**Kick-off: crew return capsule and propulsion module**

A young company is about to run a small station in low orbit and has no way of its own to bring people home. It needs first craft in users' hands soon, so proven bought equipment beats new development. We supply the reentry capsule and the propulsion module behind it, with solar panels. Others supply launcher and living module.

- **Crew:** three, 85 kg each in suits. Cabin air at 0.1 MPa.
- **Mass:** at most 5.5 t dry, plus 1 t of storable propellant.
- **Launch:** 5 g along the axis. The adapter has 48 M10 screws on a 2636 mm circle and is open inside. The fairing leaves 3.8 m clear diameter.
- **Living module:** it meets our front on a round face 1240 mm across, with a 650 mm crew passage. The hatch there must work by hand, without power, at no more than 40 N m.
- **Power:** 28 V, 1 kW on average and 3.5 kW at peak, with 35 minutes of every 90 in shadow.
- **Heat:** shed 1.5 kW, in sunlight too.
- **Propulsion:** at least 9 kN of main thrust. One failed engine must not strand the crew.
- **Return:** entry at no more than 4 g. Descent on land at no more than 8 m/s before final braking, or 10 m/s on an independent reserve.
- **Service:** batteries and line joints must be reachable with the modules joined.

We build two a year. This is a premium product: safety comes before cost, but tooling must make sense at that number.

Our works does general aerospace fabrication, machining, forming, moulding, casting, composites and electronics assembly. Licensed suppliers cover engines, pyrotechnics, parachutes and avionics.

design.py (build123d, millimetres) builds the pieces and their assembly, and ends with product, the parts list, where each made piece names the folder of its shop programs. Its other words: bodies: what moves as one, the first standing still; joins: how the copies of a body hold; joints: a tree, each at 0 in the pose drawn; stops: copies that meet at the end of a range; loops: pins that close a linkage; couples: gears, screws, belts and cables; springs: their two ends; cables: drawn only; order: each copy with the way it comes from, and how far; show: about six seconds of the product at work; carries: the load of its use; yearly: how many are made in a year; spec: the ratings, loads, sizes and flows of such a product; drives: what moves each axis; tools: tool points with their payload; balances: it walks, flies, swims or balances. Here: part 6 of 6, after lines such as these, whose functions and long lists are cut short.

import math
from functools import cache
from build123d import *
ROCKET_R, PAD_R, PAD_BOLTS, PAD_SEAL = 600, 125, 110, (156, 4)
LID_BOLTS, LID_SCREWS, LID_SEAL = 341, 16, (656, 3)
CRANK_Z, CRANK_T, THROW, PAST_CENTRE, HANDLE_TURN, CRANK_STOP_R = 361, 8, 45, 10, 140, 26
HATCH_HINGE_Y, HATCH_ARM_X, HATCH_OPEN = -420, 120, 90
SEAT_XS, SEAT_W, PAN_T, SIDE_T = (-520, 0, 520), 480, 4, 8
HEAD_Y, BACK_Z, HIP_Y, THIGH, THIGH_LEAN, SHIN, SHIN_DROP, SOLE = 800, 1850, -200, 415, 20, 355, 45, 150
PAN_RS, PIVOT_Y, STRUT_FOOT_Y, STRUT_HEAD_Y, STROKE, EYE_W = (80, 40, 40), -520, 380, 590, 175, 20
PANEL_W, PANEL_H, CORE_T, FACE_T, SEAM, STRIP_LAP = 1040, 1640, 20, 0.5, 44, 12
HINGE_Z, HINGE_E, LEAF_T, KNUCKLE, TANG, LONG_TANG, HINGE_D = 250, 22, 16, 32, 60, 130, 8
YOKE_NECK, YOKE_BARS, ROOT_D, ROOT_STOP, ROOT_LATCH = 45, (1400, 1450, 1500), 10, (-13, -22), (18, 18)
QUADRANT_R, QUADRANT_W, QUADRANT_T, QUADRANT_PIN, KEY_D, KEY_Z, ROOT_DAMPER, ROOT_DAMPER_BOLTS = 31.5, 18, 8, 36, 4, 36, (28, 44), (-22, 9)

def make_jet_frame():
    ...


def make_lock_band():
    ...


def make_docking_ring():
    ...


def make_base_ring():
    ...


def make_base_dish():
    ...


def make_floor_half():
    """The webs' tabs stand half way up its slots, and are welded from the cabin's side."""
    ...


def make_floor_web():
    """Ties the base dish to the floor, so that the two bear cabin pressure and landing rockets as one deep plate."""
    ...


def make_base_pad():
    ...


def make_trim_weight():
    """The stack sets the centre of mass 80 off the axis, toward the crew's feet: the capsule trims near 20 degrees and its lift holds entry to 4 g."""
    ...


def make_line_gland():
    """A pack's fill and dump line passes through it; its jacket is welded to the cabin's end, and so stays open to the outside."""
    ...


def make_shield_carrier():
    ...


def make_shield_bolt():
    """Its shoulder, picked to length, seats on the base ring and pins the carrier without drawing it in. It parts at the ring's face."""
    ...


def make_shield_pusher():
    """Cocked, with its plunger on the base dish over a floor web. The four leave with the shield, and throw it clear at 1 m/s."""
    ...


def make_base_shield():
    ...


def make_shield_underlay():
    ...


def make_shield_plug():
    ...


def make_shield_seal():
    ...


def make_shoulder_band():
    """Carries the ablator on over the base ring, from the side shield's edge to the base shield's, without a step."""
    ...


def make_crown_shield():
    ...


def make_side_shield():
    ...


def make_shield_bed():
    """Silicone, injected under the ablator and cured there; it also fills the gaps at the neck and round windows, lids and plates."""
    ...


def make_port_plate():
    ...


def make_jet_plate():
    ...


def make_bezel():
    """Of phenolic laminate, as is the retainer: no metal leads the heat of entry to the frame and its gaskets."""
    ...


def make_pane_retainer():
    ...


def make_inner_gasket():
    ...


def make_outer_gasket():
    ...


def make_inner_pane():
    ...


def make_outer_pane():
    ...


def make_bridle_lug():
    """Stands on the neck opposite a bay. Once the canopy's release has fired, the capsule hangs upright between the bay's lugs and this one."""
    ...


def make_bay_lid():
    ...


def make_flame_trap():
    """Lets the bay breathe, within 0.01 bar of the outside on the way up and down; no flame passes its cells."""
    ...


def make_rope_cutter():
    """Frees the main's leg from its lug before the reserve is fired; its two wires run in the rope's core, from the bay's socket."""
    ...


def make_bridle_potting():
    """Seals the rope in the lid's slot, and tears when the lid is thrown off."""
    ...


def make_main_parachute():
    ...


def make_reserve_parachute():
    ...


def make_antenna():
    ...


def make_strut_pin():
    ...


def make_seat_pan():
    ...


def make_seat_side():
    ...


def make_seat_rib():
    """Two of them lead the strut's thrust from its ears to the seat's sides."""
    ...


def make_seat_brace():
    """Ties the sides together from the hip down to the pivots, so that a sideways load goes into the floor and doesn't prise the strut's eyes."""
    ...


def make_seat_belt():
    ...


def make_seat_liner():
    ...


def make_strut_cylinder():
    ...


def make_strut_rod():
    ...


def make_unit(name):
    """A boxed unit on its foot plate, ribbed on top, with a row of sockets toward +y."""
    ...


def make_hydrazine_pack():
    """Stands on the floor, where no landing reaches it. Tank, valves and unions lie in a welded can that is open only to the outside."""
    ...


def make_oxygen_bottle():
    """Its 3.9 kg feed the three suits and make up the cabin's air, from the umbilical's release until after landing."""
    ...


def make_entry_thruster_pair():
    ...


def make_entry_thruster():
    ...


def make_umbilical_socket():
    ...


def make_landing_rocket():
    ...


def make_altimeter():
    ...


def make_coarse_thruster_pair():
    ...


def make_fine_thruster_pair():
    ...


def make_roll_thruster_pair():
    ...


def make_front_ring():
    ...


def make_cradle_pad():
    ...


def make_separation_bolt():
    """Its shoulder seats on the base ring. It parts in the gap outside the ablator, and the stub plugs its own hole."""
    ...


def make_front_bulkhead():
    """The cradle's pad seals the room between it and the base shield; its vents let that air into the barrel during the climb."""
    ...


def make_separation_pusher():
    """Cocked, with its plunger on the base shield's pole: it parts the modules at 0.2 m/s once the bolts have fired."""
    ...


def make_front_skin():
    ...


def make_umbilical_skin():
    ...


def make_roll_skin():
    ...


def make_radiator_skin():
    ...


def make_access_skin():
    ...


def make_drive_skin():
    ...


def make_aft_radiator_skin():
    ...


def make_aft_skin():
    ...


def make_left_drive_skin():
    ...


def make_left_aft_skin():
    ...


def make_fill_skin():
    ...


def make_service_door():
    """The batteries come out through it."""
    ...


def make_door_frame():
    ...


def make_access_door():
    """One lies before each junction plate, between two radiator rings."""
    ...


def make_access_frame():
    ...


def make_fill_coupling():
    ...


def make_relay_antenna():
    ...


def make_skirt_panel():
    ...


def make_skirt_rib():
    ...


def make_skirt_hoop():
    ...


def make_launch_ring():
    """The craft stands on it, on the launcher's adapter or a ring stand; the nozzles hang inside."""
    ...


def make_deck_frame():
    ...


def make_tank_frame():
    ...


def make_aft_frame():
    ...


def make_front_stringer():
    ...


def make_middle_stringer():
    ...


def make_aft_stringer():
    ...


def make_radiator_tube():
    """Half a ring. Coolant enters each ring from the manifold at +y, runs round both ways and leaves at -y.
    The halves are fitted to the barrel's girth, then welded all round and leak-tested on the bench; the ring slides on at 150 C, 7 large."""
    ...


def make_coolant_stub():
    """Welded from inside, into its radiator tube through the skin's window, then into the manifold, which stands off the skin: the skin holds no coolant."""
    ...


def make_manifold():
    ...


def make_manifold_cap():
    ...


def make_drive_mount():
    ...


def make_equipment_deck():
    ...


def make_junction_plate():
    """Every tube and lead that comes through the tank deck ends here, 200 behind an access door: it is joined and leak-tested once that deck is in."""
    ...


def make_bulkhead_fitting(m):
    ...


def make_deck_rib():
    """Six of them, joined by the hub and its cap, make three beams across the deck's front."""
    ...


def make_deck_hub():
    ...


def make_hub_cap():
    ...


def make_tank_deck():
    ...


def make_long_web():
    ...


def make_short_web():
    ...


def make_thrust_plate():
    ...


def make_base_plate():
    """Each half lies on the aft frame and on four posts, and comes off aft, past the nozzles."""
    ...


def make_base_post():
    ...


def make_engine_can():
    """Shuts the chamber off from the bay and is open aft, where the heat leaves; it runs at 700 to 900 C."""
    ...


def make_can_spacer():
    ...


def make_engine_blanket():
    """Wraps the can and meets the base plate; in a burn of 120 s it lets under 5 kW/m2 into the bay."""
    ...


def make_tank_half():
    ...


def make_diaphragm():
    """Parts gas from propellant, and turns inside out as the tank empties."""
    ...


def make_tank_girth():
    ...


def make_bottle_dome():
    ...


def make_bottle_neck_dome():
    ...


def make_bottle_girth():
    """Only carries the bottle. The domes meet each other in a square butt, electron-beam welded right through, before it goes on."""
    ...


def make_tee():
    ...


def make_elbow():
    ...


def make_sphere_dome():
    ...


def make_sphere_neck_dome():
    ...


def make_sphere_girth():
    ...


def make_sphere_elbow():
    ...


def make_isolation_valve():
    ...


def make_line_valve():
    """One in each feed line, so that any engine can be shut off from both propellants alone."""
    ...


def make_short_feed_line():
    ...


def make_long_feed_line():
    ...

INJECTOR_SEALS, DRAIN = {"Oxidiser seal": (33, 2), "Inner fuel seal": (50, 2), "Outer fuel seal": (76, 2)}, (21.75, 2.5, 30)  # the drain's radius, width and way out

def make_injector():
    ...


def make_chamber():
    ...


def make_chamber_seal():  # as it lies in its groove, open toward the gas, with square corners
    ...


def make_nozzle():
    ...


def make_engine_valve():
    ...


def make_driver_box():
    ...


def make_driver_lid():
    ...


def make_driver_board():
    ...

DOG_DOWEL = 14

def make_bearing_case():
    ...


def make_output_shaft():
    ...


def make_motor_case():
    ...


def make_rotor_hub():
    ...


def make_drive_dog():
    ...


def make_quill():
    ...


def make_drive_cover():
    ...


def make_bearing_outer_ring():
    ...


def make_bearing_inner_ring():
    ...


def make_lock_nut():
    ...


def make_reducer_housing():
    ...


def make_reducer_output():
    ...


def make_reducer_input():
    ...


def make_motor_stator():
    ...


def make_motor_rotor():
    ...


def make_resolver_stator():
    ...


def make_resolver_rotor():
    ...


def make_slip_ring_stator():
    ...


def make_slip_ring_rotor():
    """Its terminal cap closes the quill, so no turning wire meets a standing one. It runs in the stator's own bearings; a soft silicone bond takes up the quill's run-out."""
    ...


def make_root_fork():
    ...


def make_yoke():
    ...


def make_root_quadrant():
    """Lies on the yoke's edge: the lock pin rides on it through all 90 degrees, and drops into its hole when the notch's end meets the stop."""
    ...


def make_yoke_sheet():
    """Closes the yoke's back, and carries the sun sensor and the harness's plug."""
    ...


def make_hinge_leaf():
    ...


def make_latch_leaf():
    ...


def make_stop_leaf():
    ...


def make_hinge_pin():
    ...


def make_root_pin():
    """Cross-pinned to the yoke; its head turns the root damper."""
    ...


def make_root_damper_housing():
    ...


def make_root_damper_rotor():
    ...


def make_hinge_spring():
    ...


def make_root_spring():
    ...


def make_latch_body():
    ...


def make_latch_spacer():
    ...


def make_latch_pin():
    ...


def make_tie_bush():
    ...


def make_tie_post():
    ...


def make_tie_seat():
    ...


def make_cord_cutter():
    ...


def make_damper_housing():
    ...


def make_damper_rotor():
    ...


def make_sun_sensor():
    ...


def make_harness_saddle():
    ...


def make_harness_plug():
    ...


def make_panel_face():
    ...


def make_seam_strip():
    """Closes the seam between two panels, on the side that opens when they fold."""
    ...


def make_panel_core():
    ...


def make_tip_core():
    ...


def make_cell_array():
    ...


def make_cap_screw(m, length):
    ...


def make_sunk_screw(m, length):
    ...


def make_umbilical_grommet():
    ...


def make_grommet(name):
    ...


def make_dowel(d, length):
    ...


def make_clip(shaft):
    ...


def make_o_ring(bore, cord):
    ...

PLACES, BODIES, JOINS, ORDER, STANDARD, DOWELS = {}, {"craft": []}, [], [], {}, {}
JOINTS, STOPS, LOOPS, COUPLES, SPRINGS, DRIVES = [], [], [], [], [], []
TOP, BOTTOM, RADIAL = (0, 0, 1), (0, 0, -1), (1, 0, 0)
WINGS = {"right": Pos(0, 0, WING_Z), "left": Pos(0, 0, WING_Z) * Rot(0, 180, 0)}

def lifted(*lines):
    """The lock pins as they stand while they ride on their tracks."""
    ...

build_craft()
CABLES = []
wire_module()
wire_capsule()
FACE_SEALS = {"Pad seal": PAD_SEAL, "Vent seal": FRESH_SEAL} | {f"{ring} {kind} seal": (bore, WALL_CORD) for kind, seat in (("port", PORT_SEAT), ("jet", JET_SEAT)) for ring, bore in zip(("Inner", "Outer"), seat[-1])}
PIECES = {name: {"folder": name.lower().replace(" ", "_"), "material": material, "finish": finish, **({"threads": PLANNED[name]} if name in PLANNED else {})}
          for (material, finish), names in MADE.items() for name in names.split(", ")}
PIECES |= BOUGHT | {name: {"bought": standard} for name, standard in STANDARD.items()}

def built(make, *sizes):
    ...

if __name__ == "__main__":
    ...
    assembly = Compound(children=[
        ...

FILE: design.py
        *[at * built(make_o_ring, *FACE_SEALS["Inner port seal"]) for at in PLACES["Inner port seal"]],  # Inner port seal
        *[at * built(make_o_ring, *FACE_SEALS["Outer port seal"]) for at in PLACES["Outer port seal"]],  # Outer port seal
        *[at * built(make_entry_thruster_pair) for at in PLACES["Entry thruster pair"]],  # Entry thruster pair

        *[at * built(make_umbilical_socket) for at in PLACES["Umbilical socket"]],  # Umbilical socket
        *[at * built(make_jet_frame) for at in PLACES["Jet frame"]],  # Jet frame
        *[at * built(make_o_ring, *FACE_SEALS["Inner jet seal"]) for at in PLACES["Inner jet seal"]],  # Inner jet seal
        *[at * built(make_o_ring, *FACE_SEALS["Outer jet seal"]) for at in PLACES["Outer jet seal"]],  # Outer jet seal
        *[at * built(make_entry_thruster) for at in PLACES["Entry thruster"]],  # Entry thruster
        *[at * built(make_base_ring) for at in PLACES["Base ring"]],  # Base ring
        *[at * built(make_base_dish) for at in PLACES["Base dish"]],  # Base dish
        *[at * built(make_base_pad) for at in PLACES["Base pad"]],  # Base pad
        *[at * built(make_line_gland) for at in PLACES["Line gland"]],  # Line gland
        *[at * built(make_floor_web) for at in PLACES["Floor web"]],  # Floor web
        *[at * built(make_floor_half) for at in PLACES["Floor half"]],  # Floor half
        *[at * built(make_unit, "Inertial unit") for at in PLACES["Inertial unit"]],  # Inertial unit
        *[at * built(make_unit, "Cabin distributor") for at in PLACES["Cabin distributor"]],  # Cabin distributor
        *[at * built(make_unit, "Flight computer") for at in PLACES["Flight computer"]],  # Flight computer
        *[at * built(make_hydrazine_pack) for at in PLACES["Hydrazine pack"]],  # Hydrazine pack
        *[at * built(make_oxygen_bottle) for at in PLACES["Oxygen bottle"]],  # Oxygen bottle
        *[at * built(make_trim_weight) for at in PLACES["Trim weight"]],  # Trim weight
        *[at * built(make_cap_screw, 12, 160) for at in PLACES["Screw M12x160"]],  # Screw M12x160
        *[at * built(make_unit, "Cabin radio") for at in PLACES["Cabin radio"]],  # Cabin radio
        *[at * built(make_unit, "Air cleaner") for at in PLACES["Air cleaner"]],  # Air cleaner
        *[at * built(make_unit, "Heat exchanger") for at in PLACES["Heat exchanger"]],  # Heat exchanger
        *[at * built(make_unit, "Cabin battery") for at in PLACES["Cabin battery"]],  # Cabin battery
        *[at * built(make_seat_pan) for at in PLACES["Seat pan"]],  # Seat pan
        *[at * built(make_seat_rib) for at in PLACES["Seat rib"]],  # Seat rib
        *[at * built(make_seat_brace) for at in PLACES["Seat brace"]],  # Seat brace
        *[at * built(make_seat_side) for at in PLACES["Seat side"]],  # Seat side
        *[at * built(make_seat_liner) for at in PLACES["Seat liner"]],  # Seat liner
        *[at * built(make_seat_belt) for at in PLACES["Seat belt"]],  # Seat belt
        *[at * built(make_cap_screw, 8, 10) for at in PLACES["Screw M8x10"]],  # Screw M8x10
        *[at * built(make_strut_cylinder) for at in PLACES["Strut cylinder"]],  # Strut cylinder
        *[at * built(make_strut_rod) for at in PLACES["Strut rod"]],  # Strut rod
        *[at * built(make_strut_pin) for at in PLACES["Strut pin"]],  # Strut pin
        *[at * built(make_side_shield) for at in PLACES["Side shield"]],  # Side shield
        *[at * built(make_shoulder_band) for at in PLACES["Shoulder band"]],  # Shoulder band
        *[at * built(make_shield_bed) for at in PLACES["Shield bed"]],  # Shield bed
        *[at * built(make_crown_shield) for at in PLACES["Crown shield"]],  # Crown shield
        *[at * built(make_antenna) for at in PLACES["Antenna"]],  # Antenna
        *[at * built(make_lock_band) for at in PLACES["Lock band"]],  # Lock band
        *[at * built(make_docking_ring) for at in PLACES["Docking ring"]],  # Docking ring
        *[at * built(make_bridle_lug) for at in PLACES["Bridle lug"]],  # Bridle lug
        *[at * built(make_rope_cutter) for at in PLACES["Rope cutter"]],  # Rope cutter
        *[at * built(make_port_plate) for at in PLACES["Port plate"]],  # Port plate
        *[at * built(make_cap_screw, 6, 25) for at in PLACES["Screw M6x25"]],  # Screw M6x25
        *[at * built(make_jet_plate) for at in PLACES["Jet plate"]],  # Jet plate
        *[at * built(make_inner_gasket) for at in PLACES["Inner gasket"]],  # Inner gasket
        *[at * built(make_inner_pane) for at in PLACES["Inner pane"]],  # Inner pane
        *[at * built(make_bezel) for at in PLACES["Bezel"]],  # Bezel
        *[at * built(make_cap_screw, 6, 30) for at in PLACES["Screw M6x30"]],  # Screw M6x30
        *[at * built(make_outer_gasket) for at in PLACES["Outer gasket"]],  # Outer gasket
        *[at * built(make_outer_pane) for at in PLACES["Outer pane"]],  # Outer pane
        *[at * built(make_pane_retainer) for at in PLACES["Pane retainer"]],  # Pane retainer
        *[at * built(make_sunk_screw, 5, 16) for at in PLACES["Countersunk screw M5x16"]],  # Countersunk screw M5x16
        *[at * built(make_main_parachute) for at in PLACES["Main parachute"]],  # Main parachute
        *[at * built(make_bay_lid) for at in PLACES["Bay lid"]],  # Bay lid
        *[at * built(make_flame_trap) for at in PLACES["Flame trap"]],  # Flame trap
        *[at * built(make_o_ring, *LID_SEAL) for at in PLACES["Lid seal"]],  # Lid seal
        *[at * built(make_bridle_potting) for at in PLACES["Bridle potting"]],  # Bridle potting
        *[at * built(make_cap_screw, 8, 20) for at in PLACES["Lid screw"]],  # Lid screw
        *[at * built(make_reserve_parachute) for at in PLACES["Reserve parachute"]],  # Reserve parachute
        *[at * built(make_o_ring, *PAD_SEAL) for at in PLACES["Pad seal"]],  # Pad seal
        *[at * built(make_altimeter) for at in PLACES["Altimeter"]],  # Altimeter
        *[at * built(make_landing_rocket) for at in PLACES["Landing rocket"]],  # Landing rocket
        *[at * built(make_cap_screw, 8, 16) for at in PLACES["Screw M8x16"]],  # Screw M8x16
        *[at * built(make_shield_carrier) for at in PLACES["Shield carrier"]],  # Shield carrier
        *[at * built(make_base_shield) for at in PLACES["Base shield"]],  # Base shield
        *[at * built(make_shield_underlay) for at in PLACES["Shield underlay"]],  # Shield underlay
        *[at * built(make_shield_seal) for at in PLACES["Shield seal"]],  # Shield seal
        *[at * built(make_shield_plug) for at in PLACES["Shield plug"]],  # Shield plug
        *[at * built(make_shield_bolt) for at in PLACES["Shield bolt"]],  # Shield bolt
        *[at * built(make_shield_pusher) for at in PLACES["Shield pusher"]],  # Shield pusher
        *[at * built(make_front_ring) for at in PLACES["Front ring"]],  # Front ring
        *[at * built(make_cradle_pad) for at in PLACES["Cradle pad"]],  # Cradle pad
        *[at * built(make_front_bulkhead) for at in PLACES["Front bulkhead"]],  # Front bulkhead
        *[at * built(make_separation_pusher) for at in PLACES["Separation pusher"]],  # Separation pusher
        *[at * built(make_cap_screw, 6, 16) for at in PLACES["Screw M6x16"]],  # Screw M6x16
        *[at * built(make_front_stringer) for at in PLACES["Front stringer"]],  # Front stringer
        *[at * built(make_deck_frame) for at in PLACES["Deck frame"]],  # Deck frame
        *[at * built(make_middle_stringer) for at in PLACES["Middle stringer"]],  # Middle stringer
        *[at * built(make_tank_frame) for at in PLACES["Tank frame"]],  # Tank frame
        *[at * built(make_aft_stringer) for at in PLACES["Aft stringer"]],  # Aft stringer
        *[at * built(make_aft_frame) for at in PLACES["Aft frame"]],  # Aft frame
        *[at * built(make_drive_mount) for at in PLACES["Drive mount"]],  # Drive mount
        *[at * built(make_manifold) for at in PLACES["Manifold"]],  # Manifold
        *[at * built(make_manifold_cap) for at in PLACES["Manifold cap"]],  # Manifold cap
        *[at * built(make_roll_skin) for at in PLACES["Roll skin"]],  # Roll skin
        *[at * built(make_umbilical_skin) for at in PLACES["Umbilical skin"]],  # Umbilical skin
        *[at * built(make_front_skin) for at in PLACES["Front skin"]],  # Front skin
        *[at * built(make_drive_skin) for at in PLACES["Drive skin"]],  # Drive skin
        *[at * built(make_radiator_skin) for at in PLACES["Radiator skin"]],  # Radiator skin
        *[at * built(make_aft_skin) for at in PLACES["Aft skin"]],  # Aft skin
        *[at * built(make_aft_radiator_skin) for at in PLACES["Aft radiator skin"]],  # Aft radiator skin
        *[at * built(make_left_drive_skin) for at in PLACES["Left drive skin"]],  # Left drive skin
        *[at * built(make_left_aft_skin) for at in PLACES["Left aft skin"]],  # Left aft skin
        *[at * built(make_fill_skin) for at in PLACES["Fill skin"]],  # Fill skin
        *[at * built(make_fill_coupling) for at in PLACES["Fill coupling"]],  # Fill coupling
        *[at * built(make_relay_antenna) for at in PLACES["Relay antenna"]],  # Relay antenna
        *[at * built(make_door_frame) for at in PLACES["Door frame"]],  # Door frame
        *[at * built(make_service_door) for at in PLACES["Service door"]],  # Service door
        *[at * built(make_access_skin) for at in PLACES["Access skin"]],  # Access skin
        *[at * built(make_access_frame) for at in PLACES["Access frame"]],  # Access frame
        *[at * built(make_access_door) for at in PLACES["Access door"]],  # Access door
        *[at * built(make_sunk_screw, 6, 12) for at in PLACES["Countersunk screw M6x12"]],  # Countersunk screw M6x12
        *[at * built(make_tie_seat) for at in PLACES["Tie seat"]],  # Tie seat
        *[at * built(make_radiator_tube) for at in PLACES["Radiator tube"]],  # Radiator tube
        *[at * built(make_coolant_stub) for at in PLACES["Coolant stub"]],  # Coolant stub
        *[at * built(make_skirt_panel) for at in PLACES["Skirt panel"]],  # Skirt panel
        *[at * built(make_skirt_rib) for at in PLACES["Skirt rib"]],  # Skirt rib
        *[at * built(make_skirt_hoop) for at in PLACES["Skirt hoop"]],  # Skirt hoop
        *[at * built(make_launch_ring) for at in PLACES["Launch ring"]],  # Launch ring
        *[at * built(make_umbilical_grommet) for at in PLACES["Umbilical grommet"]],  # Umbilical grommet
        *[at * built(make_roll_thruster_pair) for at in PLACES["Roll thruster pair"]],  # Roll thruster pair
        *[at * built(make_cap_screw, 5, 12) for at in PLACES["Screw M5x12"]],  # Screw M5x12
        *[at * built(make_fine_thruster_pair) for at in PLACES["Fine thruster pair"]],  # Fine thruster pair
        *[at * built(make_equipment_deck) for at in PLACES["Equipment deck"]],  # Equipment deck
        *[at * built(make_deck_hub) for at in PLACES["Deck hub"]],  # Deck hub
        *[at * built(make_deck_rib) for at in PLACES["Deck rib"]],  # Deck rib
        *[at * built(make_hub_cap) for at in PLACES["Hub cap"]],  # Hub cap
        *[at * built(make_junction_plate) for at in PLACES["Junction plate"]],  # Junction plate
        *[at * built(make_bulkhead_fitting, 12) for at in PLACES["Bulkhead union"]],  # Bulkhead union
        *[at * built(make_bulkhead_fitting, 16) for at in PLACES["Bulkhead connector"]],  # Bulkhead connector
        *[at * built(make_bottle_girth) for at in PLACES["Bottle girth"]],  # Bottle girth
        *[at * built(make_bottle_dome) for at in PLACES["Bottle dome"]],  # Bottle dome
        *[at * built(make_bottle_neck_dome) for at in PLACES["Bottle neck dome"]],  # Bottle neck dome
        *[at * built(make_elbow) for at in PLACES["Elbow"]],  # Elbow
        *[at * built(make_sphere_girth) for at in PLACES["Sphere girth"]],  # Sphere girth
        *[at * built(make_sphere_dome) for at in PLACES["Sphere dome"]],  # Sphere dome
        *[at * built(make_sphere_neck_dome) for at in PLACES["Sphere neck dome"]],  # Sphere neck dome
        *[at * built(make_sphere_elbow) for at in PLACES["Sphere elbow"]],  # Sphere elbow
        *[at * built(make_unit, "Pump pack") for at in PLACES["Pump pack"]],  # Pump pack
        *[at * built(make_unit, "Power regulator") for at in PLACES["Power regulator"]],  # Power regulator
        *[at * built(make_unit, "Main battery") for at in PLACES["Main battery"]],  # Main battery
        *[at * built(make_unit, "Propulsion controller") for at in PLACES["Propulsion controller"]],  # Propulsion controller
        *[at * built(make_unit, "Gas panel") for at in PLACES["Gas panel"]],  # Gas panel
        *[at * built(make_unit, "Emergency battery") for at in PLACES["Emergency battery"]],  # Emergency battery
        *[at * built(make_driver_box) for at in PLACES["Driver box"]],  # Driver box
        *[at * built(make_grommet, "Box grommet") for at in PLACES["Box grommet"]],  # Box grommet
        *[at * built(make_driver_board) for at in PLACES["Driver board"]],  # Driver board
        *[at * built(make_cap_screw, 3, 8) for at in PLACES["Screw M3x8"]],  # Screw M3x8
        *[at * built(make_driver_lid) for at in PLACES["Driver lid"]],  # Driver lid
        *[at * built(make_cap_screw, 6, 55) for at in PLACES["Screw M6x55"]],  # Screw M6x55
        *[at * built(make_cap_screw, 8, 25) for at in PLACES["Screw M8x25"]],  # Screw M8x25
        *[at * built(make_bearing_case) for at in PLACES["Bearing case"]],  # Bearing case
        *[at * built(make_bearing_outer_ring) for at in PLACES["Bearing outer ring"]],  # Bearing outer ring
        *[at * built(make_bearing_inner_ring) for at in PLACES["Bearing inner ring"]],  # Bearing inner ring
        *[at * built(make_output_shaft) for at in PLACES["Output shaft"]],  # Output shaft
        *[at * built(make_grommet, "Harness grommet") for at in PLACES["Harness grommet"]],  # Harness grommet
        *[at * built(make_lock_nut) for at in PLACES["Lock nut"]],  # Lock nut
        *[at * built(make_reducer_housing) for at in PLACES["Reducer housing"]],  # Reducer housing
        *[at * built(make_reducer_output) for at in PLACES["Reducer output"]],  # Reducer output
        *[at * built(make_reducer_input) for at in PLACES["Reducer input"]],  # Reducer input
        *[at * built(make_rotor_hub) for at in PLACES["Rotor hub"]],  # Rotor hub
        *[at * built(make_cap_screw, 3, 10) for at in PLACES["Screw M3x10"]],  # Screw M3x10
        *[at * built(make_motor_rotor) for at in PLACES["Motor rotor"]],  # Motor rotor
        *[at * built(make_drive_dog) for at in PLACES["Drive dog"]],  # Drive dog
        *[at * built(make_quill) for at in PLACES["Quill"]],  # Quill
        *[at * built(make_dowel, 5, DOG_DOWEL) for at in PLACES["Dowel 5x14"]],  # Dowel 5x14
        *[at * built(make_cap_screw, 4, 16) for at in PLACES["Screw M4x16"]],  # Screw M4x16
        *[at * built(make_motor_case) for at in PLACES["Motor case"]],  # Motor case
        *[at * built(make_motor_stator) for at in PLACES["Motor stator"]],  # Motor stator
        *[at * built(make_grommet, "Motor grommet") for at in PLACES["Motor grommet"]],  # Motor grommet
        *[at * built(make_cap_screw, 4, 50) for at in PLACES["Screw M4x50"]],  # Screw M4x50
        *[at * built(make_resolver_stator) for at in PLACES["Resolver stator"]],  # Resolver stator
        *[at * built(make_resolver_rotor) for at in PLACES["Resolver rotor"]],  # Resolver rotor
        *[at * built(make_slip_ring_stator) for at in PLACES["Slip ring stator"]],  # Slip ring stator
        *[at * built(make_slip_ring_rotor) for at in PLACES["Slip ring rotor"]],  # Slip ring rotor
        *[at * built(make_drive_cover) for at in PLACES["Drive cover"]],  # Drive cover
        *[at * built(make_grommet, "Cover grommet") for at in PLACES["Cover grommet"]],  # Cover grommet
        *[at * built(make_cap_screw, 4, 20) for at in PLACES["Screw M4x20"]],  # Screw M4x20
        *[at * built(make_tank_deck) for at in PLACES["Tank deck"]],  # Tank deck
        *[at * built(make_long_web) for at in PLACES["Long web"]],  # Long web
        *[at * built(make_short_web) for at in PLACES["Short web"]],  # Short web
        *[at * built(make_tank_girth) for at in PLACES["Tank girth"]],  # Tank girth
        *[at * built(make_diaphragm) for at in PLACES["Diaphragm"]],  # Diaphragm
        *[at * built(make_tank_half) for at in PLACES["Tank half"]],  # Tank half
        *[at * built(make_tee) for at in PLACES["Tee"]],  # Tee
        *[at * built(make_isolation_valve) for at in PLACES["Isolation valve"]],  # Isolation valve
        *[at * built(make_line_valve) for at in PLACES["Line valve"]],  # Line valve
        *[at * built(make_thrust_plate) for at in PLACES["Thrust plate"]],  # Thrust plate
        *[at * built(make_injector) for at in PLACES["Injector"]],  # Injector
        *[at * built(make_chamber) for at in PLACES["Chamber"]],  # Chamber
        *[at * built(make_chamber_seal) for at in PLACES["Chamber seal"]],  # Chamber seal
        *[at * built(make_cap_screw, 8, 30) for at in PLACES["Screw M8x30"]],  # Screw M8x30
        *[at * built(make_o_ring, *INJECTOR_SEALS["Inner fuel seal"]) for at in PLACES["Inner fuel seal"]],  # Inner fuel seal
        *[at * built(make_o_ring, *INJECTOR_SEALS["Outer fuel seal"]) for at in PLACES["Outer fuel seal"]],  # Outer fuel seal
        *[at * built(make_o_ring, *INJECTOR_SEALS["Oxidiser seal"]) for at in PLACES["Oxidiser seal"]],  # Oxidiser seal
        *[at * built(make_engine_valve) for at in PLACES["Engine valve"]],  # Engine valve
        *[at * built(make_long_feed_line) for at in PLACES["Long feed line"]],  # Long feed line
        *[at * built(make_short_feed_line) for at in PLACES["Short feed line"]],  # Short feed line
        *[at * built(make_base_plate) for at in PLACES["Base plate"]],  # Base plate
        *[at * built(make_base_post) for at in PLACES["Base post"]],  # Base post
        *[at * built(make_engine_blanket) for at in PLACES["Engine blanket"]],  # Engine blanket
        *[at * built(make_engine_can) for at in PLACES["Engine can"]],  # Engine can
        *[at * built(make_can_spacer) for at in PLACES["Can spacer"]],  # Can spacer
        *[at * built(make_cap_screw, 6, 50) for at in PLACES["Screw M6x50"]],  # Screw M6x50
        *[at * built(make_coarse_thruster_pair) for at in PLACES["Coarse thruster pair"]],  # Coarse thruster pair
        *[at * built(make_cap_screw, 6, 12) for at in PLACES["Screw M6x12"]],  # Screw M6x12
        *[at * built(make_cap_screw, 8, 12) for at in PLACES["Screw M8x12"]],  # Screw M8x12
        *[at * built(make_nozzle) for at in PLACES["Nozzle"]],  # Nozzle
        *[at * built(make_separation_bolt) for at in PLACES["Separation bolt"]],  # Separation bolt
        *[at * built(make_root_fork) for at in PLACES["Root fork"]],  # Root fork
        *[at * built(make_yoke) for at in PLACES["Yoke"]],  # Yoke
        *[at * built(make_yoke_sheet) for at in PLACES["Yoke sheet"]],  # Yoke sheet
        *[at * built(make_root_quadrant) for at in PLACES["Root quadrant"]],  # Root quadrant
        *[at * built(make_dowel, 6, 20) for at in PLACES["Dowel 6x20"]],  # Dowel 6x20
        *[at * built(make_dowel, KEY_D, CORE_T) for at in PLACES["Dowel 4x20"]],  # Dowel 4x20
        *[at * built(make_root_damper_housing) for at in PLACES["Root damper housing"]],  # Root damper housing
        *[at * built(make_root_damper_rotor) for at in PLACES["Root damper rotor"]],  # Root damper rotor
        *[at * built(make_sun_sensor) for at in PLACES["Sun sensor"]],  # Sun sensor
        *[at * built(make_harness_plug) for at in PLACES["Harness plug"]],  # Harness plug
        *[at * built(make_latch_leaf) for at in PLACES["Latch leaf"]],  # Latch leaf
        *[at * built(make_stop_leaf) for at in PLACES["Stop leaf"]],  # Stop leaf
        *[at * built(make_root_spring) for at in PLACES["Root spring"]],  # Root spring
        *[at * built(make_root_pin) for at in PLACES["Root pin"]],  # Root pin
        *[at * built(make_clip, ROOT_D) for at in PLACES["E-clip 8"]],  # E-clip 8
        *[at * built(make_dowel, 6, 130) for at in PLACES["Dowel 6x130"]],  # Dowel 6x130
        *[at * built(make_latch_spacer) for at in PLACES["Latch spacer"]],  # Latch spacer
        *[at * built(make_latch_body) for at in PLACES["Latch body"]],  # Latch body
        *[at * built(make_latch_pin) for at in PLACES["Latch pin"]],  # Latch pin
        *[at * built(make_cord_cutter) for at in PLACES["Cord cutter"]],  # Cord cutter
        *[at * built(make_panel_core) for at in PLACES["Panel core"]],  # Panel core
        *[at * built(make_tip_core) for at in PLACES["Tip core"]],  # Tip core
        *[at * built(make_panel_face) for at in PLACES["Panel face"]],  # Panel face
        *[at * built(make_hinge_leaf) for at in PLACES["Hinge leaf"]],  # Hinge leaf
        *[at * built(make_grommet, "Panel grommet") for at in PLACES["Panel grommet"]],  # Panel grommet
        *[at * built(make_tie_post) for at in PLACES["Tie post"]],  # Tie post
        *[at * built(make_tie_bush) for at in PLACES["Tie bush"]],  # Tie bush
        *[at * built(make_harness_saddle) for at in PLACES["Harness saddle"]],  # Harness saddle
        *[at * built(make_cell_array) for at in PLACES["Cell array"]],  # Cell array
        *[at * built(make_seam_strip) for at in PLACES["Seam strip"]],  # Seam strip
        *[at * built(make_dowel, 6, 30) for at in PLACES["Dowel 6x30"]],  # Dowel 6x30
        *[at * built(make_hinge_pin) for at in PLACES["Hinge pin"]],  # Hinge pin
        *[at * built(make_hinge_spring) for at in PLACES["Hinge spring"]],  # Hinge spring
        *[at * built(make_clip, HINGE_D) for at in PLACES["E-clip 6"]],  # E-clip 6
        *[at * built(make_damper_housing) for at in PLACES["Damper housing"]],  # Damper housing
        *[at * built(make_damper_rotor) for at in PLACES["Damper rotor"]],  # Damper rotor
    ])

FOLDS = [f"{side} {hinge}" for side in WINGS for hinge in ("root", "fold 1", "fold 2", "fold 3")]
UNLATCHED = lifted(*FOLDS)
SHOW = [
    {"move": UNLATCHED, "seconds": 0.3},
    {"move": {name: 90 if "root" in name else 180 for name in FOLDS}, "seconds": 1.2},
    {"move": {name: 45 if "root" in name else 0 for name in FOLDS}, "seconds": 1.4},
    {"move": {name: 0 for name in FOLDS}, "seconds": 0.7},
    {"move": {name: 0 for name in UNLATCHED}, "seconds": 0.3},
    {"move": {f"{side} wing": 360 for side in WINGS}, "seconds": 3, "steady": True},
    {"move": {"handle": HANDLE_TURN}, "seconds": 0.6}, {"move": {"hatch": HATCH_OPEN}, "seconds": 0.8}, {"move": {"hatch": 0}, "seconds": 0.6}, {"move": {"handle": 0}, "seconds": 0.4},
    {"move": {f"seat lift {k + 1}": STROKE for k in range(len(SEAT_XS))}, "seconds": 0.8}]

# Every screw is set with thread locker
product = {
    "name": "Shenzhou reentry capsule and propulsion module",
    "yearly": 2,
    "pieces": PIECES, "bodies": BODIES, "joins": JOINS, "joints": JOINTS, "stops": STOPS, "loops": LOOPS, "couples": COUPLES, "springs": SPRINGS, "drives": DRIVES,
    "cables": CABLES, "order": ORDER, "show": SHOW,
    "balances": True,
    "tools": [{"on": f"Seat pan-{k + 1}", "at": [x, 0, BACK_Z - 100], "payload_kg": 85} for k, x in enumerate(SEAT_XS)],
    "carries": [{"on": [f"Seat pan-{k + 1}"], "newtons": 3400, "way": list(TOP)} for k in range(len(SEAT_XS))],  # 4 g of entry, toward the base shield
    "spec": {"grams": 5000000, "volts": 28, "watts": 3500,  # as it leaves the works, without its tonne of propellant
             "loads": [{"in": "Tank half-1", "bar": 20}, {"in": "Bottle dome-1", "bar": 230}, {"in": "Sphere dome-1", "bar": 210}, {"joint": "handle", "newton_metres": 40}]}}
